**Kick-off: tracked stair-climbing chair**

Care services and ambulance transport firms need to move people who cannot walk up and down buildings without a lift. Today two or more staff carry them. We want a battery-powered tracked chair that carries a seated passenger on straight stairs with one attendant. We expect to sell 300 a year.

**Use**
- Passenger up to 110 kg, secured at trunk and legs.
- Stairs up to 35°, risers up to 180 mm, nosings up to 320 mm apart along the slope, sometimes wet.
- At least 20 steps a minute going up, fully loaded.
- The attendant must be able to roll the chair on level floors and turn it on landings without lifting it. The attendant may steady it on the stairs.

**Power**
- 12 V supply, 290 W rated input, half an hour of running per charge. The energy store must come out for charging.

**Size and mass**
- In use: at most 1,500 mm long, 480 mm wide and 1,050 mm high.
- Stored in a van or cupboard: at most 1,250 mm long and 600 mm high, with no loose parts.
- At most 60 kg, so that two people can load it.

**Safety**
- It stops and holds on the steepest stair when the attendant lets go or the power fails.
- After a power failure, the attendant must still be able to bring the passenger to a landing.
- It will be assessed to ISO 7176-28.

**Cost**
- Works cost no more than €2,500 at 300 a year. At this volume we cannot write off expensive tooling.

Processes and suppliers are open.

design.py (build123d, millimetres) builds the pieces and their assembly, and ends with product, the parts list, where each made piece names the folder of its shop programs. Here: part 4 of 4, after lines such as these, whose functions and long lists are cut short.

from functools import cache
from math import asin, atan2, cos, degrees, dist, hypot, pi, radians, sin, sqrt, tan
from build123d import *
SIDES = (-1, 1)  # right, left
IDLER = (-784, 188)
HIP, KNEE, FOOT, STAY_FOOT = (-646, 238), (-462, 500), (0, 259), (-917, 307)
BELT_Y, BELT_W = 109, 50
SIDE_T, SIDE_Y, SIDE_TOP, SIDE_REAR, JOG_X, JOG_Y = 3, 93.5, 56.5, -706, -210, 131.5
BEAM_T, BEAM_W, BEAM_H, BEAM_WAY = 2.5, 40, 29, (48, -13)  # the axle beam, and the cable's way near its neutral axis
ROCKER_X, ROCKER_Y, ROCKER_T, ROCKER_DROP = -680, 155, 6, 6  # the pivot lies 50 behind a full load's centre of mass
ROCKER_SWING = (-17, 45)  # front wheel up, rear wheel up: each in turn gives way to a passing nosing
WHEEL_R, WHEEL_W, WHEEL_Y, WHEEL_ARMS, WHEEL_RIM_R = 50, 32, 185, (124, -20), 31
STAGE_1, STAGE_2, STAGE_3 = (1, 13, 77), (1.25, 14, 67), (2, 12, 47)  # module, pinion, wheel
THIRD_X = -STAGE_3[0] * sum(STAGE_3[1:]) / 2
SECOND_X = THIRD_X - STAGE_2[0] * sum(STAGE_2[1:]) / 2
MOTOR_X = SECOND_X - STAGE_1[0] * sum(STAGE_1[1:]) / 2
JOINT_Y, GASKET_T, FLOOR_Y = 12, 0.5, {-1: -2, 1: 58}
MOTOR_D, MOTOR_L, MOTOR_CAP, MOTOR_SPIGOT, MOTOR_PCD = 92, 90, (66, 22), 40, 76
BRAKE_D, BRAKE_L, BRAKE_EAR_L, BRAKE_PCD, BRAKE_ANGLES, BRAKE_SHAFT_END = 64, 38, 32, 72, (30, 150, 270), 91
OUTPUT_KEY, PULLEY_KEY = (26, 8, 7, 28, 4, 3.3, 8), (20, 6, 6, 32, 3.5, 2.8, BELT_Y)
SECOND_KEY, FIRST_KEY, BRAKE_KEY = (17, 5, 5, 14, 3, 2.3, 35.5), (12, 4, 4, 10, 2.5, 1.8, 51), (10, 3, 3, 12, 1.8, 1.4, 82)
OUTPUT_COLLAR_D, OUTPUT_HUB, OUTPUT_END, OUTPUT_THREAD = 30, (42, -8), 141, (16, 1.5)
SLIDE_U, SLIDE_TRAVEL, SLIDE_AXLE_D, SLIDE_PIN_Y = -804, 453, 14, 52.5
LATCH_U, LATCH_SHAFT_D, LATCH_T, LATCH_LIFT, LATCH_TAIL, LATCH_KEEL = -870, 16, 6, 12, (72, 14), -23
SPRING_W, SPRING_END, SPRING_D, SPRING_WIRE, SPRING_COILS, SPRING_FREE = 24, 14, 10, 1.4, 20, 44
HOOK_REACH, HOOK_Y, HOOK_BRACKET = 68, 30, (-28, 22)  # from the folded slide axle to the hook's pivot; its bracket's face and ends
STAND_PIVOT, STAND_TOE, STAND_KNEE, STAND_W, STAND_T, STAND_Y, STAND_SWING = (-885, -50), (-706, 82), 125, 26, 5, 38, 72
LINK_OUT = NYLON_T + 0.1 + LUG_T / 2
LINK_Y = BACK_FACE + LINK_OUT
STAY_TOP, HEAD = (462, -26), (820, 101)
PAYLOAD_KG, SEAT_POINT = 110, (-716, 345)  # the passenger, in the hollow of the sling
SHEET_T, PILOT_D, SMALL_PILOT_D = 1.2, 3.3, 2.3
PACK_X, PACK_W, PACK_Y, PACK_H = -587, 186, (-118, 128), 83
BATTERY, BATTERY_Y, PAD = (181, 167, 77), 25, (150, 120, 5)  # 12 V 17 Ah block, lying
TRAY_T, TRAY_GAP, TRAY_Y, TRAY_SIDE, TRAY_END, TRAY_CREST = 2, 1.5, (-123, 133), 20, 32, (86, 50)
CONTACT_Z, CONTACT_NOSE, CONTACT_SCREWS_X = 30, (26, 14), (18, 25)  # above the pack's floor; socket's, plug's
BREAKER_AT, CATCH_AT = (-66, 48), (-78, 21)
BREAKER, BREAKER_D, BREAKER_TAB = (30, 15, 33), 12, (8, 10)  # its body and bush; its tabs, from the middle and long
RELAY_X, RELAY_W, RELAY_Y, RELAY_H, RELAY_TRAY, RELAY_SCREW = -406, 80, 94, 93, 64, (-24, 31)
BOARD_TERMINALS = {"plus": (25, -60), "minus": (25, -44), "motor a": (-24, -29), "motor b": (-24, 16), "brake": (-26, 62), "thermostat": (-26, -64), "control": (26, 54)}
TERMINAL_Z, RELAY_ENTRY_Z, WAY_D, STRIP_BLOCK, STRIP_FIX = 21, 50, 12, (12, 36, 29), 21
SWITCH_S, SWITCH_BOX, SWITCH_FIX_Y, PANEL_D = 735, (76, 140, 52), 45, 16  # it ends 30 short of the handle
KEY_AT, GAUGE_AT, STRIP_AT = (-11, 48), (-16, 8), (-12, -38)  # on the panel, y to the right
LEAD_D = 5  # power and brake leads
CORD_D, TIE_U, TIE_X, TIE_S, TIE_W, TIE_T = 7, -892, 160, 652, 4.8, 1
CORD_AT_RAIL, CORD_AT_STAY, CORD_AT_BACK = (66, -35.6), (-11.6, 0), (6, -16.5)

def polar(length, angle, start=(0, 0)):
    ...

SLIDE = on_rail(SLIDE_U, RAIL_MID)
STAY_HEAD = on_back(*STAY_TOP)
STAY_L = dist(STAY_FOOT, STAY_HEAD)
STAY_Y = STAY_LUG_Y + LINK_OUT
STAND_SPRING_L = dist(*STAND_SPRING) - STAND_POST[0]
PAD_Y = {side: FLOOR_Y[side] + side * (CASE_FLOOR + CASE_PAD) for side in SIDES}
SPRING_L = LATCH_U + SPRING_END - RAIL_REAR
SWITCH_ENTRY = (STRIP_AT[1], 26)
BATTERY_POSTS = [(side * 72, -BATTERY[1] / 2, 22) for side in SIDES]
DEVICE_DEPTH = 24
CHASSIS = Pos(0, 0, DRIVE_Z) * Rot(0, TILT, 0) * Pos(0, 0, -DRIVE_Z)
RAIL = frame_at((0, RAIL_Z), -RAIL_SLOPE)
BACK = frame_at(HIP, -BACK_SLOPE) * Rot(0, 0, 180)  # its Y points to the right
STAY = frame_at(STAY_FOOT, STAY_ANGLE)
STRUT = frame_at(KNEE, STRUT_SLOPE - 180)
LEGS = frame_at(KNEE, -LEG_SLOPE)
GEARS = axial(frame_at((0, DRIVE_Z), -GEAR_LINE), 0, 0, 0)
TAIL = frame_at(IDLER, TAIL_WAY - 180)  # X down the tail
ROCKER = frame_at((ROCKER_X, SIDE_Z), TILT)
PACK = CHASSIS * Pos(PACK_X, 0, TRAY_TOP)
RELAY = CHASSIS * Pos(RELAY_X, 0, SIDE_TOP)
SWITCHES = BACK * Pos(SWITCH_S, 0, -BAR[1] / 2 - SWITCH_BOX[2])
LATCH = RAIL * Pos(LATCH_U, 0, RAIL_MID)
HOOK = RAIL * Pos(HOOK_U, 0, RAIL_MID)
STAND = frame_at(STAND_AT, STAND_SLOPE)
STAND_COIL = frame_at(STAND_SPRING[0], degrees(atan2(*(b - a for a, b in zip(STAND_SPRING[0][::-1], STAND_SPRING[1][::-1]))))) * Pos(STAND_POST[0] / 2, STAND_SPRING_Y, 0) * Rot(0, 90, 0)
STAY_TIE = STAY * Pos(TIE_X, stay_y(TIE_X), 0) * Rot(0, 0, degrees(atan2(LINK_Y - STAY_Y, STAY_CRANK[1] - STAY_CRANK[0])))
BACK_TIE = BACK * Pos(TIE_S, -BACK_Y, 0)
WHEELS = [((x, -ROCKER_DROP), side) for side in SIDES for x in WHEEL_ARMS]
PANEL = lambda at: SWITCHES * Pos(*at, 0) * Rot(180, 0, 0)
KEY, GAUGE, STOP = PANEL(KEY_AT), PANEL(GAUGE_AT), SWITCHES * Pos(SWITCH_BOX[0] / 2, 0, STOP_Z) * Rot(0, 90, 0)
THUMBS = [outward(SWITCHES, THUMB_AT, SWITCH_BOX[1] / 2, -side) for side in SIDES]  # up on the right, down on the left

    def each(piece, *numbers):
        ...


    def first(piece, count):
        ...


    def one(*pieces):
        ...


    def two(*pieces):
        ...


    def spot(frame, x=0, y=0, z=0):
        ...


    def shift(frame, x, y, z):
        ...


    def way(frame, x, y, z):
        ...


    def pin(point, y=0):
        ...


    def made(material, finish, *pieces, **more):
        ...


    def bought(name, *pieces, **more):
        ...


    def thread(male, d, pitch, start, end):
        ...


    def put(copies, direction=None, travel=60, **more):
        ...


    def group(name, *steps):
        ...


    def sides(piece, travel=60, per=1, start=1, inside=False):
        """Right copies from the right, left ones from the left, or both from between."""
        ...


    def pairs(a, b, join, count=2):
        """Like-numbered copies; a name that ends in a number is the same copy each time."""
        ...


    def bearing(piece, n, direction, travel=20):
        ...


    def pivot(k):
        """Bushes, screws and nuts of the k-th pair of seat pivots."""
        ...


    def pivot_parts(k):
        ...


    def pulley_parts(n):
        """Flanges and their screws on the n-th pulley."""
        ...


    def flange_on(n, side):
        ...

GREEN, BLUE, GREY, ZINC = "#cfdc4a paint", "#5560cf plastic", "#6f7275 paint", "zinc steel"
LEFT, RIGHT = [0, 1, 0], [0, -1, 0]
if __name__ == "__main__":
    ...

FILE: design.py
    UP, DOWN, AHEAD, ASTERN = (way(CHASSIS, *v) for v in ((0, 0, 1), (0, 0, -1), (1, 0, 0), (-1, 0, 0)))
    ABOVE, BELOW, ALONG, BEHIND = (way(RAIL, *v) for v in ((0, 0, 1), (0, 0, -1), (1, 0, 0), (-1, 0, 0)))
    FACE, SPINE, DOWN_TAIL, RADIAL = way(BACK, 0, 0, 1), way(BACK, 0, 0, -1), way(TAIL, 1, 0, 0), way(GEARS, 1, 0, 0)
    DEVICES = one("Key switch", "Stop button", "Charge gauge") + two("Drive button")
    SEWN_ON = {"Sling-1": one("Head seam", "Knee seam"), "Chest band-1": one("Hook tape", "Loop tape", "Chest patch", "Chest seam"),
               "Lap band-1": ["Hook tape-2", "Loop tape-2", "Lap seam-1"], "Leg band-1": ["Hook tape-3", *one("Leg loop tape", "Leg seam")]}
    BARREL = [thread(True, PANEL_D, 1, (0, 0, 0), (0, 0, -12))]
    WHEEL_UNIT = "castor wheel 100 x 32, grey rubber on a steel centre, sealed ball bearings, 12 mm axle, 100 kg"
    MOTOR_UNIT = "permanent-magnet DC motor 12 V 200 W 2430 rpm, 3300 rpm at no load, 30 minute rating, with a 130 C thermostat and a 6 mm hex socket in its tail"
    BRAKE_UNIT = "spring-applied disc brake 12 V 12 W 2 N m"
    KEY_UNIT = "key switch 16 mm 12 V 3 A with key and fob"

    pieces = {
        **made("mild steel S235", GREEN, "Belt guide", "Side rail", "Tail rib", "Cross channel", "Nose plate right", "Nose plate left", "Tail plate", "Jack lug", "Hook bracket", "Rocker stop",
               "Rocker cradle", "Battery tray", "Pack stop", "Tray hoop", "Seat rail", "Front hanger", "Rear hanger", "Rear plate", "Rail stop", "Cover bracket", "Foot plate", "Foot bar",
               "Foot post", "Tube plug", "Bumper loop", "Head post", "Switch bar", "Head tube", "Stay plate", "Strut", "Strut foot", "Leg rail", "Leg foot", "Knee boss", "Knee tube", "Cover rest"),
        **made("structural steel S355", GREEN, "Back frame", "Back cross tube", "Tube gusset", "Back lug", "Stay ear", "Stay tube", "Stay lug", "Axle beam", "Rocker tube", "Stand lug"),
        **made("steel DC01", GREEN, "Cover", "Socket hood"),
        **made("structural steel S355", "#c8201c paint", "Stand"),
        **made("structural steel S355", ZINC, "Latch lever", "Fold hook"),
        **made("steel DC01", "black paint", "Rating plate"),
        **made("structural steel S355", "#8a8d88 paint", "Rocker", "Rocker pin", "Rocker peg", "Wheel axle"),
        **made("mild steel S235", ZINC, "Latch spacer"),
        **made("mild steel S235", "black paint", "Stand post"),
        **made("acetal (POM)", "black plastic", "Wear strip", "Slide block", "Knee cap", "Head cap"),
        **made("aluminium A356", "aluminium", "Case right", "Case left"),
        **made("card", "#40604a plastic", "Case gasket"),
        **made("case-hardening steel 16MnCr5", "steel", "Output wheel", "Second wheel", "First wheel", "Third shaft", "Second shaft", "Input shaft"),
        **made("steel C45", ZINC, "Output shaft", "Idler axle", "Slide axle", "Latch shaft"),
        **made("free-cutting steel 11SMnPb30", ZINC, "Output spacer", "Idler spacer", "Idler cap", "Pivot bush"),
        **made("aluminium 7075-T6", "black anodised aluminium", "Drive pulley"),  # the peak torque puts 231 MPa on its keyway
        **made("aluminium 6061-T6", "black anodised aluminium", "Idler pulley"),
        **made("steel DC01", ZINC, "Pulley flange", "Pack case", "Pack lid", "Battery stop"),
        **made("steel DC01", GREY, "Relay box", "Relay lid", "Switch box", "Switch lid"),
        **made("stainless steel 304", "chrome", "Pack handle"),
        **made("stainless steel 304", "stainless steel", "Latch spring", "Stand spring", "Neck shim", "Hanger shim"),
        **made("foam", "black foam", "Knee foam", "Head foam", "Pack pad", "Stop pad"),
        **made("fabric", BLUE, "Sling", "Chest band", "Lap band", "Leg band", "Calf panel", "Chest patch"),
        **made("fabric", "black fabric", "Strap tail"),
        **made("FR4", "green plastic", "Relay board"),
        **bought("sew-on hook tape 100 wide, 225 long", "Hook tape", finish="black fabric", material="fabric", grams=8),
        **bought("sew-on loop tape 100 wide, 485 long", "Loop tape", finish="black fabric", material="fabric", grams=16),
        **bought("sew-on loop tape 100 wide, 225 long", "Leg loop tape", finish="black fabric", material="fabric", grams=8),
        **bought("bonded polyester thread, ticket 20, in lock stitch", "Head seam", "Knee seam", "Chest seam", "Lap seam", "Leg seam", finish="#39419c fabric", material="fabric", grams=0.5),
        **bought("endless corded stair belt 1981 x 50, nylon-faced inner teeth at 19.05, outer cleats 38.1", "Belt", finish="#2b2826 rubber", material="rubber CR", grams=1600),
        **bought(MOTOR_UNIT, "Motor", finish=ZINC, grams=2300),
        **bought(MOTOR_UNIT, "Motor cap", finish="black paint", grams=150),
        **bought(MOTOR_UNIT, "Motor shaft", finish="steel", grams=900),
        **bought(BRAKE_UNIT, "Brake", finish=GREY, grams=620),
        **bought(BRAKE_UNIT, "Brake disc", finish="steel", grams=90),
        **bought(WHEEL_UNIT, "Tyre", finish="#7d8490 rubber", material="rubber", grams=160),
        **bought(WHEEL_UNIT, "Wheel centre", finish=ZINC, grams=170),
        **bought(WHEEL_UNIT, "Wheel sleeve", finish=ZINC, grams=30),
        **bought("BEARING 6005", "Output inner ring", "Output outer ring"),
        **bought("BEARING 6002", "Third inner ring", "Third outer ring"),
        **bought("BEARING 6000", "Small inner ring", "Small outer ring"),
        **bought("BEARING 6202", "Idler inner ring", "Idler outer ring"),
        **bought("lip seal 24 x 35 x 7", "Output seal", finish="black rubber", material="rubber NBR", grams=6),
        **bought("lip seal 10 x 22 x 4", "Input seal", finish="black rubber", material="rubber NBR", grams=2),
        **{piece: {"bought": f"parallel key DIN 6885 A {key[1]} x {key[2]} x {key[3]}", "finish": "steel", "material": "steel C45"}
           for piece, key in (("Output key", OUTPUT_KEY), ("Pulley key", PULLEY_KEY), ("Second key", SECOND_KEY), ("First key", FIRST_KEY), ("Brake key", BRAKE_KEY))},
        **bought("flanged plain bearing 15 x 17 x 17", "Rocker bush", finish="dark grey plastic", material="acetal (POM)", grams=2),
        **bought("ISO10642 M4x12", "Strip screw", finish=ZINC), **bought("ISO10642 M6x16", "Idler screw"),
        **bought("ISO4762 M6x30", "Case screw"), **bought("ISO4762 M5x100", "Motor screw"), **bought("ISO4762 M4x40", "Brake screw"),
        **{piece: {"bought": f"ISO7380 {size}", "finish": ZINC} for size, pieces in (
            ("M4x6", ("Cover screw", "Switch lid screw")), ("M4x10", ("Relay box screw",)), ("M5x10", ("Flange screw", "Handle screw")), ("M6x12", ("Hanger screw",)), ("M8x12", ("Wheel screw",)),
            ("M8x16", ("Mount screw",)), ("M8x20", ("Head screw",)), ("M8x25", ("Pivot screw",)), ("M8x50", ("Knee screw",))) for piece in pieces},
        **bought("ISO4017 M8x50", "Jack screw"), **bought("ISO7045 M3x5", "Rating screw"), **bought("ISO7045 M3x6", "Board screw"),
        **bought("TAPPING 4.2x9.5", "Pack screw", "Relay lid screw", "Switch box screw"), **bought("TAPPING 2.9x9.5", "Contact screw", "Terminal screw"),
        **bought("ISO4032 M8", "Jack nut"), **bought("ISO10511 M4", "Strip nut", "Relay box nut", "Buffer nut"), **bought("CLINCH M5", "Catch nut"),
        **bought("ISO7040 M8", "Pivot nut"), **bought("ISO7040 M5", "Handle nut"),
        **bought("self-locking slotted shaft nut M16 x 1.5, 28 x 8.7", "Pulley nut", finish=ZINC, material="steel C45", threads=[thread(False, *OUTPUT_THREAD, (0, 0, 0), (0, 0, 8.7))]),
        **bought("ISO7089 M16", "Pulley washer", finish="blackened steel"), **bought("NYLON M12", "Pivot washer"), **bought("ISO7089 M6", "Hanger washer"),
        **bought("shim washer DIN 988 12 x 18 x 0.5", "Stand washer", finish="steel", material="spring steel"),
        **bought("wide washer ISO 7093 8.4 x 24 x 2", "Wheel washer", finish=ZINC, material="mild steel S235"),
        **bought("ISO2338 5x12", "Case dowel"), **bought("DIN6799 12", "Rocker clip", "Latch clip"), **bought("STANDOFF M3x10", "Standoff"),
        **bought("slotted spring pin ISO 8752 4 x 24", "Slide pin", finish="blackened steel", material="spring steel", grams=1.5),
        **bought("slotted spring pin ISO 8752 4 x 18", "Drive pin", finish="blackened steel", material="spring steel", grams=1.1),
        **bought("hand crank, 6 mm hex, 65 mm throw, with a turning grip", "Hand crank", finish=ZINC, material="steel C45", grams=70),
        **bought("push-in clip for 7 mm rod, 4.5 mm hole", "Crank clip", finish="black plastic", material="PA6", grams=1),
        **bought("blanking plug 12", "Motor plug", finish="black plastic", material="PA6", grams=1),
        **bought("rubber buffer 16 x 6 with M4 stud", "Buffer", finish="black rubber", grams=4, threads=[thread(True, 4, 0.7, (0, 0, 0), (0, 0, -8))]),
        **bought("blanking plug 8", "Cover plug", finish="#cfdc4a plastic", material="PA6", grams=1),
        **bought("knurled thumb screw M5 x 10", "Pack catch", finish=ZINC, grams=10, threads=[thread(True, 5, 0.8, (0, 0, 0), (0, 0, -10))]),
        **bought("lithium iron phosphate battery 12 V 17 Ah, 45 A continuous", "Battery", finish="dark grey plastic", grams=2300),
        **bought("thermal circuit breaker 40 A, push to reset, M12 bush, screw tabs", "Breaker", finish="black plastic", grams=28, threads=[thread(True, BREAKER_D, 1, (0, 0, 0), (0, 0, 8))]),
        **bought("panel nut M12 x 1", "Breaker nut", finish=ZINC, grams=2, threads=[thread(False, BREAKER_D, 1, (0, 0, 0), (0, 0, 3))]),
        **bought("battery contact plug, 2 poles 50 A", "Pack plug", finish="black plastic", material="PA6-GF30", grams=30),
        **bought("battery contact socket, 2 sprung poles 50 A with 3 mm of travel", "Pack socket", finish="black plastic", material="PA6-GF30", grams=30),
        **bought("rubber grommet 8 x 12 x 2.5", "Grommet", finish="black rubber", material="rubber", grams=1),
        **bought("snap-in strain relief bushing 12 mm for 5 mm cable", "Lead bushing", finish="black plastic", material="PA6", grams=1),
        **bought("snap-in strain relief bushing 12 mm for 7 mm cable", "Cord bushing", finish="black plastic", material="PA6", grams=1),
        **bought(KEY_UNIT, "Key switch", finish="chrome", grams=25, threads=BARREL),
        **bought(KEY_UNIT, "Key", finish="black plastic", grams=6),
        **bought(KEY_UNIT, "Key fob", finish="#14709c plastic", grams=4),
        **bought("emergency stop button 16 mm, normally closed, 12 V 3 A", "Stop button", finish="#c8201c plastic", grams=20, threads=BARREL),
        **bought("hold-to-run push button 16 mm, changeover, 12 V 3 A", "Drive button", finish="black plastic", grams=18, threads=BARREL),
        **bought("battery charge gauge 16 mm for 12 V lithium iron phosphate", "Charge gauge", finish="black plastic", grams=10, threads=BARREL),
        **bought("panel nut M16 x 1", "Panel nut", finish=ZINC, grams=3, threads=[thread(False, PANEL_D, 1, (0, 0, 0), (0, 0, 4))]),
        **bought("cable tie 4.8 x 200", "Rail tie", "Stay tie", "Back tie", finish="black plastic", material="PA6", grams=1, flexible=True),
        **bought("terminal strip, 5 ways, 10 A", "Terminal strip", finish="white plastic", material="PA6", grams=12),
    }

    bodies = {
        "frame": two("Belt guide", "Belt"),
        "drive": one("Output shaft", "Output wheel", "Output spacer", "Output key") + two("Output inner ring", "Drive pulley", "Pulley key", "Pulley washer", "Pulley nut") + pulley_parts(1) + pulley_parts(2),
        "third shaft": one("Third shaft", "Second wheel", "Second key") + two("Third inner ring"),
        "second shaft": one("Second shaft", "First wheel", "First key") + two("Small inner ring"),
        "motor": one("Motor shaft", "Input shaft", "Drive pin", "Brake key", "Brake disc") + ["Small inner ring-3"],
        **{f"{hand} idler": [f"Idler pulley-{n}", *each("Idler outer ring", 2 * n - 1, 2 * n), *pulley_parts(2 + n)] for n, hand in ((1, "right"), (2, "left"))},
        **{f"{hand} rocker": [*(f"{piece}-{n}" for piece in ("Rocker", "Rocker pin", "Rocker peg", "Rocker clip")),
                              *(copy for piece in ("Wheel axle", "Wheel sleeve", "Wheel washer", "Wheel screw") for copy in each(piece, 2 * n - 1, 2 * n))] for n, hand in ((1, "right"), (2, "left"))},
        **{f"wheel {n}": [f"Tyre-{n}", f"Wheel centre-{n}"] for n in range(1, 5)},
        "latch": one("Latch lever"),
        "fold hook": one("Fold hook"),
        "stand": ["Stand-1", "Stand post-2"],
        "slider": one("Slide axle") + two("Slide block", "Slide pin"),
        "back": one("Back frame", "Back cross tube", "Switch bar", "Head tube", "Head foam", "Sling", "Chest band", "Lap band", "Switch box", "Switch lid", "Key", "Key fob", "Terminal strip", "Back tie")
                + two("Back lug", "Tube gusset", "Stay ear", "Head post", "Head cap", "Head screw", "Switch lid screw", "Switch box screw", "Terminal screw") + each("Tube plug", 5, 6) + DEVICES + first("Panel nut", 5)
                + one("Chest patch", "Head seam", "Knee seam", "Chest seam", "Lap seam") + two("Hook tape", "Loop tape") + ["Cord bushing-2"] + pivot_parts(0) + pivot_parts(1),
        "stay": two("Stay tube") + one("Stay plate", "Stay tie"),
        "right strut": one("Strut", "Strut foot"),
        "left strut": ["Strut-2", "Strut foot-2"],
        "legs": one("Knee tube", "Knee foam", "Leg band", "Calf panel", "Leg loop tape", "Leg seam") + ["Hook tape-3"] + two("Leg rail", "Leg foot", "Knee boss", "Knee cap", "Strap tail") + each("Tube plug", 3, 4) + pivot_parts(4),
    }

    def hinge(name, on, at, **more):
        return {"name": name, "type": "hinge", "on": on, "moves": name, "at": at, "axis": LEFT, **more}

    joints = [
        hinge("drive", "frame", spot(GEARS)),
        hinge("third shaft", "frame", spot(GEARS, THIRD_X, 0, JOINT_Y)),
        hinge("second shaft", "frame", spot(GEARS, SECOND_X, 0, JOINT_Y)),
        hinge("motor", "frame", spot(GEARS, MOTOR_X)),
        *(hinge(f"{hand} idler", "frame", pin(IDLER, side * BELT_Y)) for side, hand in zip(SIDES, ("right", "left"))),
        *(hinge(f"{hand} rocker", "frame", spot(ROCKER, 0, side * BELT_Y), range=list(ROCKER_SWING)) for side, hand in zip(SIDES, ("right", "left"))),
        *(hinge(f"wheel {n}", "right rocker" if side < 0 else "left rocker", spot(ROCKER, x, side * WHEEL_Y, z)) for n, ((x, z), side) in enumerate(WHEELS, 1)),
        hinge("latch", "frame", spot(LATCH), range=[0, LATCH_LIFT]),
        hinge("fold hook", "frame", spot(HOOK, 0, HOOK_Y + LINK_OUT), range=[0, LATCH_LIFT], holds_by="hand"),  # it falls shut by its weight
        hinge("stand", "frame", spot(STAND, 0, STAND_Y - STAND_T / 2), range=[0, STAND_SWING]),
        {"name": "fold", "type": "slide", "on": "frame", "moves": "slider", "at": pin(SLIDE), "axis": ALONG, "range": [0, SLIDE_TRAVEL], "after": {"latch": LATCH_LIFT, "fold hook": LATCH_LIFT},
         "holds_by": "hand"},  # the latch locks it open and the hook folded; only between them does the hand hold it, and lower it onto its stops
        hinge("back", "slider", pin(SLIDE)),
        hinge("stay", "frame", pin(STAY_FOOT)),
        hinge("legs", "frame", pin(FOOT)),
        *(hinge(f"{hand} strut", "back", pin(HIP, side * LINK_Y)) for side, hand in zip(SIDES, ("right", "left"))),
    ]

    # Machine screws in tapped holes are set with thread locker; only their threads are listed
    joins = [
        # MIG welds of the track frame
        *pairs("Side rail", "Belt guide", "weld"), *pairs("Tail plate", "Belt guide", "weld"), *pairs("Jack lug", "Tail plate", "weld"), *pairs("Tail plate", "Axle beam-1", "weld"),
        *(join for beam in (*two("Cross channel"), "Axle beam-1") for join in pairs("Side rail", beam, "weld")), *pairs("Rocker tube", "Tail rib", "weld"),
        *([f"Nose plate {hand}-1", f"{piece}-{n}", "weld"] for n, hand in ((1, "right"), (2, "left")) for piece in ("Belt guide", "Side rail")),
        *pairs("Rocker tube", "Side rail", "weld"), *pairs("Rocker stop", "Rocker tube", "weld"), *pairs("Battery tray-1", "Side rail", "weld"),
        *pairs("Rocker cradle", "Rocker tube", "weld"), *pairs("Rocker cradle", "Axle beam-1", "weld"), *pairs("Tail rib", "Side rail", "weld"), *pairs("Tail rib", "Belt guide", "weld"),
        [*one("Tray hoop", "Battery tray"), "weld"], [*one("Pack stop", "Battery tray"), "weld"], [*one("Socket hood", "Battery tray"), "weld"],
        # MIG welds of the upper frame, the rockers and the seat's links
        *(join for piece in ("Front hanger", "Rear hanger", "Rail stop", "Rear plate-1", "Foot plate-1") for join in pairs(piece, "Seat rail", "weld")),
        *([f"Cover bracket-{n}", f"Seat rail-{(n + 1) // 2}", "weld"] for n in range(1, 5)),
        *pairs("Stay lug", "Rear plate-1", "weld"), *pairs("Foot post", "Foot plate-1", "weld"), *pairs("Bumper loop", "Foot post", "weld"),
        ["Hook bracket-1", "Seat rail-2", "weld"], [*one("Stand lug", "Rear plate"), "weld"], [*one("Stand post", "Stand lug"), "weld"], ["Stand post-2", "Stand-1", "weld"],
        [*one("Foot bar", "Foot plate"), "weld"], [*one("Cover rest", "Cover"), "weld"],
        *([f"Tube plug-{n}", f"{('Foot bar', 'Knee tube', 'Head tube')[(n - 1) // 2]}-1", "weld"] for n in range(1, 7)),
        *pairs("Rocker pin", "Rocker", "weld"), *pairs("Rocker peg", "Rocker", "weld"), *([f"Wheel axle-{n}", f"Rocker-{(n + 1) // 2}", "weld"] for n in range(1, 5)),
        *pairs("Stay ear", "Back frame-1", "weld"), *pairs("Head post", "Back frame-1", "weld"), *pairs("Back lug", "Back cross tube-1", "weld"),
        *pairs("Tube gusset", "Back cross tube-1", "weld"), *pairs("Tube gusset", "Back frame-1", "weld"),
        [*one("Back cross tube", "Back frame"), "weld"], [*one("Switch bar", "Back frame"), "weld"], *pairs("Stay tube", "Stay plate-1", "weld"),
        *pairs("Strut foot", "Strut", "weld"), *pairs("Leg foot", "Leg rail", "weld"), *pairs("Knee boss", "Leg rail", "weld"),
        *pairs("Battery stop", "Pack case-1", "weld"),  # spot welds
        # Reducer, packed with grease, and running gear; each gear wheel has a key as well as its press fit, and the bearings are tight on the shafts only
        [*one("Output wheel", "Output shaft"), "press"], [*one("Second wheel", "Third shaft"), "press"], [*one("First wheel", "Second shaft"), "press"],
        ["Output seal-1", "Case right-1", "press"], ["Output seal-2", "Case left-1", "press"], [*one("Input seal", "Case left"), "press"], *pairs("Case dowel", "Case right-1", "press"),
        *pairs("Output inner ring", "Output shaft-1", "press"), *pairs("Third inner ring", "Third shaft-1", "press"), *pairs("Small inner ring", "Second shaft-1", "press"),
        ["Small inner ring-3", "Input shaft-1", "press"], [*one("Drive pin", "Motor shaft"), "press"], [*one("Motor plug", "Motor cap"), "snap"],
        *pairs("Crank clip", "Cross channel-1", "snap"), *pairs("Hand crank-1", "Crank clip", "snap"),
        *([f"Idler outer ring-{n}", f"Idler pulley-{(n + 1) // 2}", "press"] for n in range(1, 5)),
        *([f"Rocker bush-{n}", f"Rocker tube-{(n + 1) // 2}", "press"] for n in range(1, 5)),
        *pairs("Slide pin", "Slide axle-1", "press"),
        # Rolls and cloth. Head and knee seam close the sling's ends to sleeves. The calf panel is sewn to the sling as well; not listed
        [*one("Head foam", "Head tube"), "glue"], [*one("Knee foam", "Knee tube"), "glue"],
        [*one("Chest band", "Sling"), "sew"], [*one("Lap band", "Sling"), "sew"], [*one("Calf panel", "Leg band"), "sew"],
        *pairs("Strap tail", "Calf panel-1", "sew"), *([copy, cloth, "sew"] for cloth, copies in SEWN_ON.items() for copy in copies),
        # Electrics
        [*one("Battery", "Pack case"), "rests"],  # between the pads of its two stops, and pressed down by the lid's pad
        [*one("Pack pad", "Pack lid"), "glue"], *pairs("Stop pad", "Battery stop", "glue"), [*one("Cover plug", "Cover"), "snap"], [*one("Catch nut", "Battery tray"), "press"],
        *pairs("Standoff", "Relay box-1", "press", 4), *pairs("Lead bushing", "Relay box-1", "snap", 6), ["Cord bushing-1", "Relay box-1", "snap"], ["Cord bushing-2", "Switch box-1", "snap"],
        ["Rail tie-1", "Seat rail-2", "tie"], ["Stay tie-1", "Stay tube-2", "tie"], [*one("Back tie", "Back frame"), "tie"],
    ]

    order = [
        put("Belt guide-1"), put("Side rail-1", UP), put("Tail rib-1", UP), *sides("Rocker tube", 100)[:1], put("Nose plate right-1", UP, 130),
        put([*two("Cross channel"), "Axle beam-1"], LEFT),
        group("left track", put("Belt guide-2"), put("Side rail-2", UP), put("Tail rib-2", UP), *sides("Rocker tube", 100)[1:], put("Nose plate left-1", UP, 130)),
        put("@left track", LEFT), put(two("Rocker cradle"), DOWN, 40), *sides("Rocker stop", 20),
        *(step for n in (1, 2) for step in (group(f"tail {n}", put(f"Tail plate-{n}"), put(f"Jack lug-{n}", LEFT if n == 1 else RIGHT, 20)), put(f"@tail {n}", ASTERN, 150))),
        group("tray", put("Battery tray-1"), put("Pack stop-1", UP, 40), put("Tray hoop-1", UP), put("Socket hood-1", RIGHT, 20)), put("@tray", UP),
        put("Rating plate-1", LEFT, 60), put(two("Rating screw"), LEFT, 15), put(two("Wear strip"), DOWN, 30),
        put([f"Strip screw-{n}" for n in range(1, 13) if n % 6], DOWN, 15), put(each("Strip screw", 6, 12), way(TAIL, 0, 0, -1), 15),
        *(step for n, side in zip((6, 12), SIDES) for step in (
            put(each("Strip nut", *range(n - 5, n)), path=[shift(CHASSIS, 0, 0, 9), shift(CHASSIS, -6, 0, 0), [0, 60 * side, 0]]), put(f"Strip nut-{n}", path=[shift(TAIL, 0, 0, 9), [0, 60 * side, 0]]))),
        put("Catch nut-1", path=[[0, -10, 0], shift(CHASSIS, 0, 0, 40)]),
        *(put(f"Rocker bush-{n}", LEFT if n in (1, 4) else RIGHT, 20) for n in range(1, 5)),
        put("Grommet-1", ASTERN, 8), put("Grommet-2", AHEAD, 8),
        put("Pack socket-1", path=[shift(CHASSIS, 0, -4.6, 0), shift(CHASSIS, 0, 0, -30), shift(CHASSIS, 0, -40, 0)]),
        put(two("Contact screw"), path=[shift(CHASSIS, 0, 50, 0), shift(CHASSIS, 0, 0, 130)]),

        # Each shaft gets its wheel and bearings on the bench; the train is meshed, and slides into the left half as one
        group("reducer",
              put("Case left-1"),
              group("output", put("Output shaft-1"), put("Output key-1", RADIAL, 10), put("Output wheel-1", LEFT, 160), put("Output spacer-1", LEFT, 130),
                    bearing("Output", 1, RIGHT, 100), bearing("Output", 2, LEFT, 100)),
              group("third", put("Third shaft-1"), put("Second key-1", RADIAL, 10), put("Second wheel-1", LEFT, 50), bearing("Third", 1, RIGHT), bearing("Third", 2, LEFT)),
              group("second", put("Second shaft-1"), put("First key-1", RADIAL, 10), put("First wheel-1", LEFT, 30), bearing("Small", 1, RIGHT), bearing("Small", 2, LEFT)),
              group("input", put("Input shaft-1"), bearing("Small", 3, LEFT, 40)),
              group("train", put("@third"), put("@output", RADIAL, 40), put("@second", way(GEARS, -1, 0, 0), 40), put("@input", way(GEARS, -1, 0, 0), 20)),
              put("@train", RIGHT, 140), put("Case gasket-1", RIGHT, 160),
              group("right half", put("Case right-1"), put(two("Case dowel"), LEFT, 15)), put("@right half", RIGHT, 160), put(first("Case screw", 6), RIGHT, 40),
              *sides("Output seal", 80), put("Input seal-1", LEFT, 30), put("Brake key-1", RADIAL, 10),
              group("motor", put(one("Motor", "Motor cap", "Motor shaft")), put("Drive pin-1", RADIAL, 20), put("Motor plug-1", RIGHT, 10)),
              put("@motor", RIGHT, 40), put(two("Motor screw"), RIGHT, 110)),
        put("@reducer", UP, 120), put(two("Neck shim"), DOWN, 70), *sides("Mount screw", 25, 4),
        put(two("Crank clip"), UP, 15), put("Hand crank-1", UP, 15),

        group("relay box", put("Relay box-1"), put(first("Standoff", 4), DOWN, 12)),
        put("@relay box", UP, 30), put(two("Relay box screw"), UP, 15), put(two("Relay box nut"), DOWN, 30), put("Relay board-1", UP, 90), put(first("Board screw", 4), UP, 15),
        *(put(copies, path=[shift(CHASSIS, out, 0, 0), shift(CHASSIS, 0, 0, 90)]) for copies, out in ((two("Lead bushing") + one("Cord bushing"), -10), (each("Lead bushing", 3, 4, 5, 6), 10))),

        put("Idler axle-1", way(TAIL, -1, 0, 0), 40),
        *(step for n in (1, 2) for step in (group(f"jack {n}", put(f"Jack screw-{n}"), put(f"Jack nut-{n}", way(TAIL, -1, 0, 0), 45)), put(f"@jack {n}", DOWN_TAIL, 32))),
        put(two("Pulley key"), RADIAL, 10),
        *(step for n, side in enumerate(SIDES, 1) for step in (
            group(f"pulley {n}", put(f"Drive pulley-{n}"), *flange_on(n + 1, -side)), put(f"@pulley {n}", [0, side, 0], 70),
            put(f"Pulley washer-{n}", [0, side, 0], 20), put(f"Pulley nut-{n}", [0, side, 0], 20),
            group(f"idler {n}", put(f"Idler pulley-{n}"), bearing("Idler", 2 * n - 1, [0, -side, 0], 25), put(f"Idler spacer-{n}", [0, side, 0], 40),
                  bearing("Idler", 2 * n, [0, side, 0], 25), *flange_on(n + 5, -side)),
            put(f"@idler {n}", [0, side, 0], 60), put(f"Idler cap-{n}", [0, side, 0], 15), put(f"Idler screw-{n}", [0, side, 0], 25),
            put(f"Belt-{n}", in_place="wound"),  # endless: looped on from the side with the idler slack, then jacked tight
            *flange_on(3 * n - 2, side), *flange_on(3 * n + 2, side),
            group(f"rocker {n}", put(f"Rocker-{n}"), put([f"Rocker pin-{n}", f"Rocker peg-{n}"], [0, -side, 0], 15), put(each("Wheel axle", 2 * n - 1, 2 * n), [0, side, 0], 15)),
            put(f"@rocker {n}", [0, side, 0], 110), put(f"Rocker clip-{n}", DOWN, 25),
            *(put([f"Tyre-{k}", f"Wheel centre-{k}", f"Wheel sleeve-{k}"], [0, side, 0], 50) for k in (2 * n - 1, 2 * n)),
            put(each("Wheel washer", 2 * n - 1, 2 * n), [0, side, 0], 10), put(each("Wheel screw", 2 * n - 1, 2 * n), [0, side, 0], 20))),

        group("upper frame",
              put("Foot plate-1"), put(two("Seat rail"), BEHIND, 20), put("Rear plate-1", BEHIND, 20), *sides("Stay lug", 20), *sides("Rail stop", 25, inside=True),
              put([*two("Front hanger", "Rear hanger"), "Hook bracket-1"], BELOW, 20), put("Stand lug-1", ALONG, 20), put("Stand post-1", RIGHT, 30),
              *sides("Cover bracket", 20, 2), put(two("Foot post"), ALONG, 20), put(two("Bumper loop"), ALONG, 20),
              group("foot bar", put("Foot bar-1"), *sides("Tube plug", 25)), put("@foot bar", ABOVE, 20),
              put(two("Buffer"), ALONG, 15), *(put(f"Buffer nut-{n}", path=[shift(RAIL, -8, 0, 0), [0, -30 * side, 0], shift(RAIL, 70, 0, 0)]) for n, side in enumerate(SIDES, 1)),
              *(put(f"Latch spacer-{n}", path=[shift(RAIL, 24, 0, 0), [0, -24 * side, 0], shift(RAIL, 0, 0, 40)]) for n, side in enumerate(SIDES, 1)),
              put("Latch lever-1", ALONG, 60), put("Latch shaft-1", LEFT, 180), put(two("Latch clip"), ABOVE, 30),
              put("Latch spring-1", ABOVE, 20), *sides("Slide block", 32, inside=True),
              put("Pivot washer-11", ABOVE, 30), put("Fold hook-1", ABOVE, 40), put("Pivot bush-11", LEFT, 15), put("Pivot screw-9", RIGHT, 30),
              put("Pivot nut-7", path=[[0, 16, 0], shift(RAIL, 40, 0, 0), [0, -16, 0], shift(RAIL, 0, 0, 80)])),
        put("@upper frame", UP, 80), put(each("Hanger shim", 1, 3), DOWN, 140),
        *(put(f"Hanger shim-{n}", path=[shift(CHASSIS, 0, 0, -30), [0, -30 * side, 0], shift(CHASSIS, 0, 0, 130)]) for n, side in zip((2, 4), SIDES)),
        *sides("Hanger washer", 10, 4), *sides("Hanger screw", 15, 4),
        group("stand", put("Stand-1"), put("Stand post-2", RIGHT, 30)), put("Stand washer-1", RIGHT, 10), put("@stand", RIGHT, 12),
        put("Pivot bush-12", RIGHT, 15), put("Pivot screw-10", RIGHT, 30), put("Pivot nut-8", LEFT, 18), put("Stand spring-1", way(STAND_COIL, 1, 0, 0), 30),
        put(one("Brake", "Brake disc"), path=[[0, 20.5, 0], shift(CHASSIS, 0, 0, 10), [0, 70, 0]]), put(first("Brake screw", 3), LEFT, 70),
        group("cover", put("Cover-1"), put("Cover rest-1", LEFT, 20), put("Cover plug-1", LEFT, 10)),
        put("@cover", path=[shift(RAIL, 0, 0, 30), shift(RAIL, -20, 0, 0), shift(RAIL, 0, 0, 170)]), put(first("Cover screw", 4), ABOVE, 15),

        group("back",
              put("Back frame-1"), group("cross tube", put("Back cross tube-1"), put(two("Back lug"), SPINE, 20), *sides("Tube gusset", 20)), put("@cross tube", SPINE, 20),
              put(two("Stay ear"), SPINE, 20), put(two("Head post"), FACE, 20), put("Switch bar-1", FACE, 20),
              put("Switch lid-1", SPINE, 20), put(two("Switch lid screw"), SPINE, 15),
              group("switch box", put("Switch box-1"), put(one("Key switch", "Key", "Key fob"), SPINE, 35), put("Charge gauge-1", SPINE, 35), put(two("Panel nut"), FACE, 30),
                    put("Stop button-1", way(BACK, 1, 0, 0), 35), put("Panel nut-3", way(BACK, -1, 0, 0), 25), *sides("Drive button", 35), *sides("Panel nut", 25, start=4, inside=True),
                    put("Terminal strip-1", FACE, 60), put(two("Terminal screw"), SPINE, 15), put("Cord bushing-2", way(BACK, -1, 0, 0), 10)),
              put("@switch box", SPINE, 30), *sides("Switch box screw", 15),
              group("head roll", put("Head tube-1"), *sides("Tube plug", 25, start=5), put("Head foam-1", LEFT, 380), *sides("Head cap", 25)),
              put("@head roll", FACE, 70), *sides("Head screw", 30)),
        put("@back", ABOVE, 80), put("Slide axle-1", LEFT, 180), put(two("Slide pin"), BELOW, 30),
        *sides("Pivot washer", 10, start=3), *sides("Pivot washer", 10, start=5),
        group("stay", put("Stay plate-1"), put(two("Stay tube"), way(STAY, 0, 0, 1), 20)), put("@stay", way(STAY, 0, 0, 1), 60), *pivot(1), *pivot(2),
        *sides("Pivot washer", 10, start=7),
        group("knee roll", put("Knee tube-1"), *sides("Tube plug", 25, start=3), put("Knee foam-1", LEFT, 330), *sides("Knee cap", 15)),
        *(step for n, side in enumerate(SIDES, 1) for step in (
            group(f"leg {n}", put(f"Leg rail-{n}"), put(f"Leg foot-{n}", way(LEGS, 1, 0, 0), 10), put(f"Knee boss-{n}", way(LEGS, -1, 0, 0), 20)), put(f"@leg {n}", [0, side, 0], 30))),
        *pivot(3), put("@knee roll", UP, 80), *sides("Pivot washer", 10), *sides("Pivot washer", 10, start=9),
        *(step for n, side in enumerate(SIDES, 1) for step in (
            group(f"strut {n}", put(f"Strut-{n}"), put(f"Strut foot-{n}", way(STRUT, 1, 0, 0), 10)), put(f"@strut {n}", [0, side, 0], 30))),
        *pivot(0), *pivot(4),
        # The sling's sleeves are pushed over the rolls with one end screw out; bands, tapes, panel and straps come sewn to it
        *(put(copy, in_place="wound") for copy in one("Sling", "Chest band", "Lap band", "Calf panel", "Leg band") + two("Strap tail")),
        *(put(copy, in_place="wound") for copies in SEWN_ON.values() for copy in copies),
        put(one("Rail tie", "Stay tie", "Back tie"), in_place="tied"),

        put("Relay lid-1", path=[shift(CHASSIS, 0, 0, 20), shift(CHASSIS, PACK_X - RELAY_X, 0, 0), [0, 320, 0]]),  # through the empty battery bay
        *sides("Relay lid screw", 15),
        group("pack",
              put("Pack case-1"), put(two("Battery stop"), UP, 90), *sides("Stop pad", 20, inside=True), put("Pack handle-1", LEFT, 15), put(two("Handle screw"), LEFT, 15), put(two("Handle nut"), RIGHT, 12),
              put("Pack plug-1", LEFT, 15), put(each("Contact screw", 3, 4), RIGHT, 15), put("Breaker-1", LEFT, 16), put("Breaker nut-1", RIGHT, 20), put("Battery-1", UP, 90),
              group("pack lid", put("Pack lid-1"), put("Pack pad-1", DOWN, 20)), put("@pack lid", UP, 30), *sides("Pack screw", 15, 2)),
        put("@pack", way(CHASSIS, 0, *polar(1, 7.5)), 340, turn={"at": spot(PACK, 0, (PACK_Y[0] + TRAY_Y[0]) / 2, CONTACT_Z + CONTACT_NOSE[1] / 2), "axis": AHEAD, "angle": 7.5}),
        put("Pack catch-1", LEFT, 15),
    ]

    def run(body, frame, *points):
        """Stations of a cable: (x, y, z), or with a fourth item, its heading; else it heads from the station before to the one after."""
        heading = lambda k: points[k][3] if len(points[k]) > 3 else [b - a for a, b in zip(points[max(k - 1, 0)][:3], points[min(k + 1, len(points) - 1)][:3])]
        return [[body, spot(frame, *point[:3]), way(frame, *heading(k))] for k, point in enumerate(points)]

    def lead(d, colour, *runs):
        return {"d": d, "finish": f"{colour} rubber", "through": [station for stations in runs for station in stations]}

    def out_of_box(terminal):
        """Up from an angled ring lug or a plug on the board, over the relays, and straight out through its bushing."""
        x, y = BOARD_TERMINALS[terminal]
        side = -1 if x > 0 else 1
        return run("frame", RELAY, (x, y, TERMINAL_Z, Z), (x + side * 28, y, RELAY_ENTRY_Z, (side, 0, 0)), (side * (RELAY_W / 2 + 2), y, RELAY_ENTRY_Z, (side, 0, 0)))

    def jumper(colour, start, end, *over):
        """A wire in the switch box from one lug (device, x, y) to another, by way of a station over the devices."""
        return lead(1.5, colour, run("back", start[0], (*start[1:], -DEVICE_DEPTH, (0, 0, -1))), run("back", SWITCHES, over), run("back", end[0], (*end[1:], -DEVICE_DEPTH, Z)))

    X, Y, Z, BACKWARD, RIGHTWARD = (1, 0, 0), (0, 1, 0), (0, 0, 1), (-1, 0, 0), (0, -1, 0)
    POST_Y, POST_Z, PLUG_Y, SOCKET_Y = BATTERY_Y - BATTERY[1] / 2 - 4, SHEET_T + BATTERY_POSTS[0][2], PACK_Y[0] + SHEET_T + 10, TRAY_Y[0] - TRAY_T - 6
    TAB_Y = PACK_Y[0] + SHEET_T + BREAKER[2] + BREAKER_TAB[1] / 2
    way_in = lambda k: (PANEL(STRIP_AT) * Pos(0, 0, DEVICE_DEPTH - SHEET_T - STRIP_BLOCK[2]), 0, 7 * (2 - k))

    # Supply: one 12 V 17 Ah lithium iron phosphate battery, 40 A breaker in the pack, 50 A contacts, 6 mm2 leads to the relay board; up to 24 A when climbing.
    # Motor: 12 V 200 W, two 6 mm2 leads from reversing relays K2 and K3; K1 is the main relay. The board ramps the current up and holds it under 45 A;
    # at a stop the armature works into a resistor. The motor's thermostat lies in the controls' feed.
    # Controls: 12 V behind a 3 A fuse on the board, five-core cable to the switch box (feed, return, main, up, down). Key and stop button lie in series
    # before the coil of K1 and the two hold-to-run buttons; the up button's break contact feeds the down button. The charge gauge lies behind the key.
    # Brake: 12 V 1 A coil, fed only by the up and down lines. Letting go, the stop button or the key drops it, whatever the relays and the motor do.
    # The pack is charged out of the chair, through its plug.
    cables = [
        lead(LEAD_D, "red", run("frame", PACK, (BATTERY_POSTS[0][0], POST_Y, POST_Z, (0, -1, 0.3)), (BREAKER_AT[0] - BREAKER_TAB[0], TAB_Y, BREAKER_AT[1] - 4.5, (0, -0.2, 1)))),
        lead(LEAD_D, "red", run("frame", PACK, (BREAKER_AT[0] + BREAKER_TAB[0], TAB_Y, BREAKER_AT[1], X), (-27, -83, 40, (3, -1, -1)), (-7, PLUG_Y, CONTACT_Z, RIGHTWARD))),
        lead(LEAD_D, "black", run("frame", PACK, (BATTERY_POSTS[1][0], POST_Y, POST_Z, RIGHTWARD), (40, -85, 26, (-5, 0, 0.5)), (7, PLUG_Y, CONTACT_Z, RIGHTWARD))),
        lead(LEAD_D, "red", out_of_box("plus"),
             run("frame", CHASSIS, (-464, -84, 88, (-0.2, -1, -1.2)), (-472, -105, 54, (-2, -1, -3)), (-498, -112, 44, BACKWARD), (-556, -124, 47, (-5, -1, 0.5))),
             run("frame", PACK, (7, SOCKET_Y, CONTACT_Z - 11, Z))),
        lead(LEAD_D, "black", out_of_box("minus"),
             run("frame", CHASSIS, (-472, -72, 99, (0, -1, -0.5)), (-478, -114, 62, (-1, -2, -3)), (-506, -127, 38, BACKWARD), (-568, -131, 39, BACKWARD)),
             run("frame", PACK, (-7, SOCKET_Y, CONTACT_Z - 11, Z))),
        *(lead(LEAD_D, colour, out_of_box(terminal), run("frame", GEARS, (*polar(MOTOR_D / 2, 190, (MOTOR_X, 0)), y, (*polar(1, 10), 0))))
          for colour, terminal, y in (("red", "motor a", -82), ("black", "motor b", -70), ("light grey", "thermostat", -94))),
        lead(LEAD_D, "light grey", out_of_box("brake"), run("frame", CHASSIS, (-300, 86, 63, X), (-250, 92, 64, X)),
             run("frame", GEARS, (*polar(BRAKE_D / 2, 180, (MOTOR_X, 0)), PAD_Y[1] + 26, X))),

        lead(CORD_D, "grey", out_of_box("control"),
             run("frame", CHASSIS, (-470, 52, 76, (0, 0, -1)), (-504, 49, 42, BACKWARD),
                 *((ROCKER_X + side * (BEAM_W / 2 + 3), BEAM_WAY[0], SIDE_TOP + BEAM_WAY[1], BACKWARD) for side in (1, -1)),
                 (-731, 48, 76, Z), (-738, 48, 176, (-1, 0, 3))),
             run("frame", RAIL, (-792, 56, -42, (-6, 1, 0.5)), (TIE_U, *CORD_AT_RAIL, BACKWARD), (-925, 66, -38, BACKWARD), (-958, 78, -6, Z)),
             run("stay", STAY, (48, STAY_Y - 16, 12, (5, 1.5, -2))), run("stay", STAY_TIE, (-50, -13, 1, X), (0, *CORD_AT_STAY, X)), run("stay", STAY, (STAY_L - 35, 156, 8, (2, -2.5, 0.5))),
             run("back", BACK, (STAY_TOP[0] + 45, -108, -34, X)), run("back", BACK_TIE, (-40, 7, -18, X), (0, *CORD_AT_BACK, X)),
             run("back", BACK, (676, -158, -22, (0, 1, -0.1)), (669, -66, -28, Y)),
             run("back", SWITCHES, (-SWITCH_BOX[0] / 2 - 3, *SWITCH_ENTRY, X), (STRIP_AT[0] - 6, *SWITCH_ENTRY, X))),
        jumper("red", way_in(4), (KEY, -3, 0), -14, 12, 46, Y),
        jumper("red", (KEY, 3, 0), (STOP, -3, 3), -2, 22, 38, RIGHTWARD),
        jumper("orange", (STOP, 3, 3), (THUMBS[0], -3, 0), 6, 22, 18, Y),
        jumper("orange", (STOP, -3, -3), way_in(3), 0, -16, 40, RIGHTWARD),
        jumper("orange", (THUMBS[0], 3, -3), (THUMBS[1], 3, 3), 22, 0, 38, RIGHTWARD),
        jumper("yellow", (THUMBS[0], -1, -4), way_in(1), 6, -4, 44, RIGHTWARD),
        jumper("blue", (THUMBS[1], -3, 0), way_in(0), 2, -40, 40, (-1, -0.5, 0.6)),
        jumper("red", (KEY, 0, 4), (GAUGE, 1, -4), -13, 28, 36, RIGHTWARD),
        jumper("black", (GAUGE, 0, 4), way_in(2), -16, -16, 42, RIGHTWARD),
    ]

    product = {
        "name": "Tracked stair-climbing chair",
        "yearly": 300,
        "pieces": pieces,
        "bodies": bodies,
        "joins": joins,
        "joints": joints,
        "stops": [
            {"joint": "fold", "at": 0, "between": one("Slide block", "Latch spacer")},
            {"joint": "fold", "at": SLIDE_TRAVEL, "between": one("Slide block", "Rail stop")},
            *({"joint": "latch", "at": at, "between": one("Latch lever", "Rear plate")} for at in (0, LATCH_LIFT)),
            *({"joint": "fold hook", "at": at, "between": one("Fold hook", "Hook bracket")} for at in (0, LATCH_LIFT)),
            {"joint": "stand", "at": 0, "between": one("Stand", "Idler axle")},
            {"joint": "stand", "at": STAND_SWING, "between": one("Stand", "Rear plate")},
            *({"joint": f"{hand} rocker", "at": end, "between": [f"Rocker peg-{n}", f"Rocker stop-{n}"]} for n, hand in ((1, "right"), (2, "left")) for end in ROCKER_SWING),
        ],
        "loops": [
            {"between": ["stay", "back"], "at": pin(STAY_HEAD), "axis": LEFT},
            *({"between": [f"{hand} strut", "legs"], "at": pin(KNEE, side * LINK_Y), "axis": LEFT} for side, hand in zip(SIDES, ("right", "left"))),
        ],
        "couples": [
            {"follows": "third shaft", "drive": "drive", "ratio": -STAGE_3[2] / STAGE_3[1], "between": one("Third shaft", "Output wheel")},
            {"follows": "second shaft", "drive": "third shaft", "ratio": -STAGE_2[2] / STAGE_2[1], "between": one("Second shaft", "Second wheel")},
            {"follows": "motor", "drive": "second shaft", "ratio": -STAGE_1[2] / STAGE_1[1], "between": one("Input shaft", "First wheel")},
            *({"follows": f"{hand} idler", "drive": "drive", "between": [f"Idler pulley-{n}", f"Drive pulley-{n}"], "belt": f"Belt-{n}"} for n, hand in ((1, "right"), (2, "left"))),
        ],
        # The speed is that at the rated torque; unloaded it turns at 178 degrees a second, and on the way down the load overruns the motor, at 185 mm/s.
        "drives": [{"joint": "drive", "by": one("Motor", "Motor shaft"), "rated": 80, "peak": 150, "speed": 131, "brake": True}],
        "rolls": {"along": [1, 0, 0], "wheels": [[f"wheel {n}", f"Tyre-{n}"] for n in range(1, 5)]},
        "slings": [["Sling-1", "back", "legs"]],
        "springs": [
            {"copy": "Latch spring-1", "from": ["frame", spot(LATCH, SPRING_END - SPRING_L, 0, SPRING_W)], "to": ["latch", spot(LATCH, SPRING_END, 0, SPRING_W)]},
            {"copy": "Stand spring-1", "from": ["frame", spot(STAND_COIL)], "to": ["stand", spot(STAND_COIL, 0, 0, STAND_SPRING_L)]},
        ],
        "cables": cables,
        "order": order,
        "show": [
            {"move": {"drive": 315, "roll": 300}, "seconds": 2.4, "steady": True},
            {"move": {"drive": 0, "roll": 0}, "seconds": 2.4, "steady": True},
            {"move": {"stand": STAND_SWING}, "seconds": 0.4},
            {"move": {"latch": LATCH_LIFT, "fold hook": LATCH_LIFT}, "seconds": 0.3},
            {"move": {"fold": SLIDE_TRAVEL}, "seconds": 1.2},
            {"move": {"fold": 0}, "seconds": 1.2},
            {"move": {"latch": 0, "fold hook": 0, "stand": 0}, "seconds": 0.4},
        ],
        # A full load lies 50 ahead of the rockers' pivots and tips at 11 degrees; the stand catches the chair after 5 degrees, 290 further back
        "carries": [{"on": one("Sling"), "newtons": round(9.81 * PAYLOAD_KG)}],
        "tools": [{"on": "Sling-1", "at": pin(SEAT_POINT), "payload_kg": PAYLOAD_KG}],
        "spec": {"size": [1321, 415, 908], "grams": 45000, "volts": 12, "watts": 290, "run_hours": 0.5,
                 "loads": [{"on": "Sling-1", "newtons": round(9.81 * PAYLOAD_KG), "way": [0, 0, -1], "at": pin(SEAT_POINT)}]},
    }
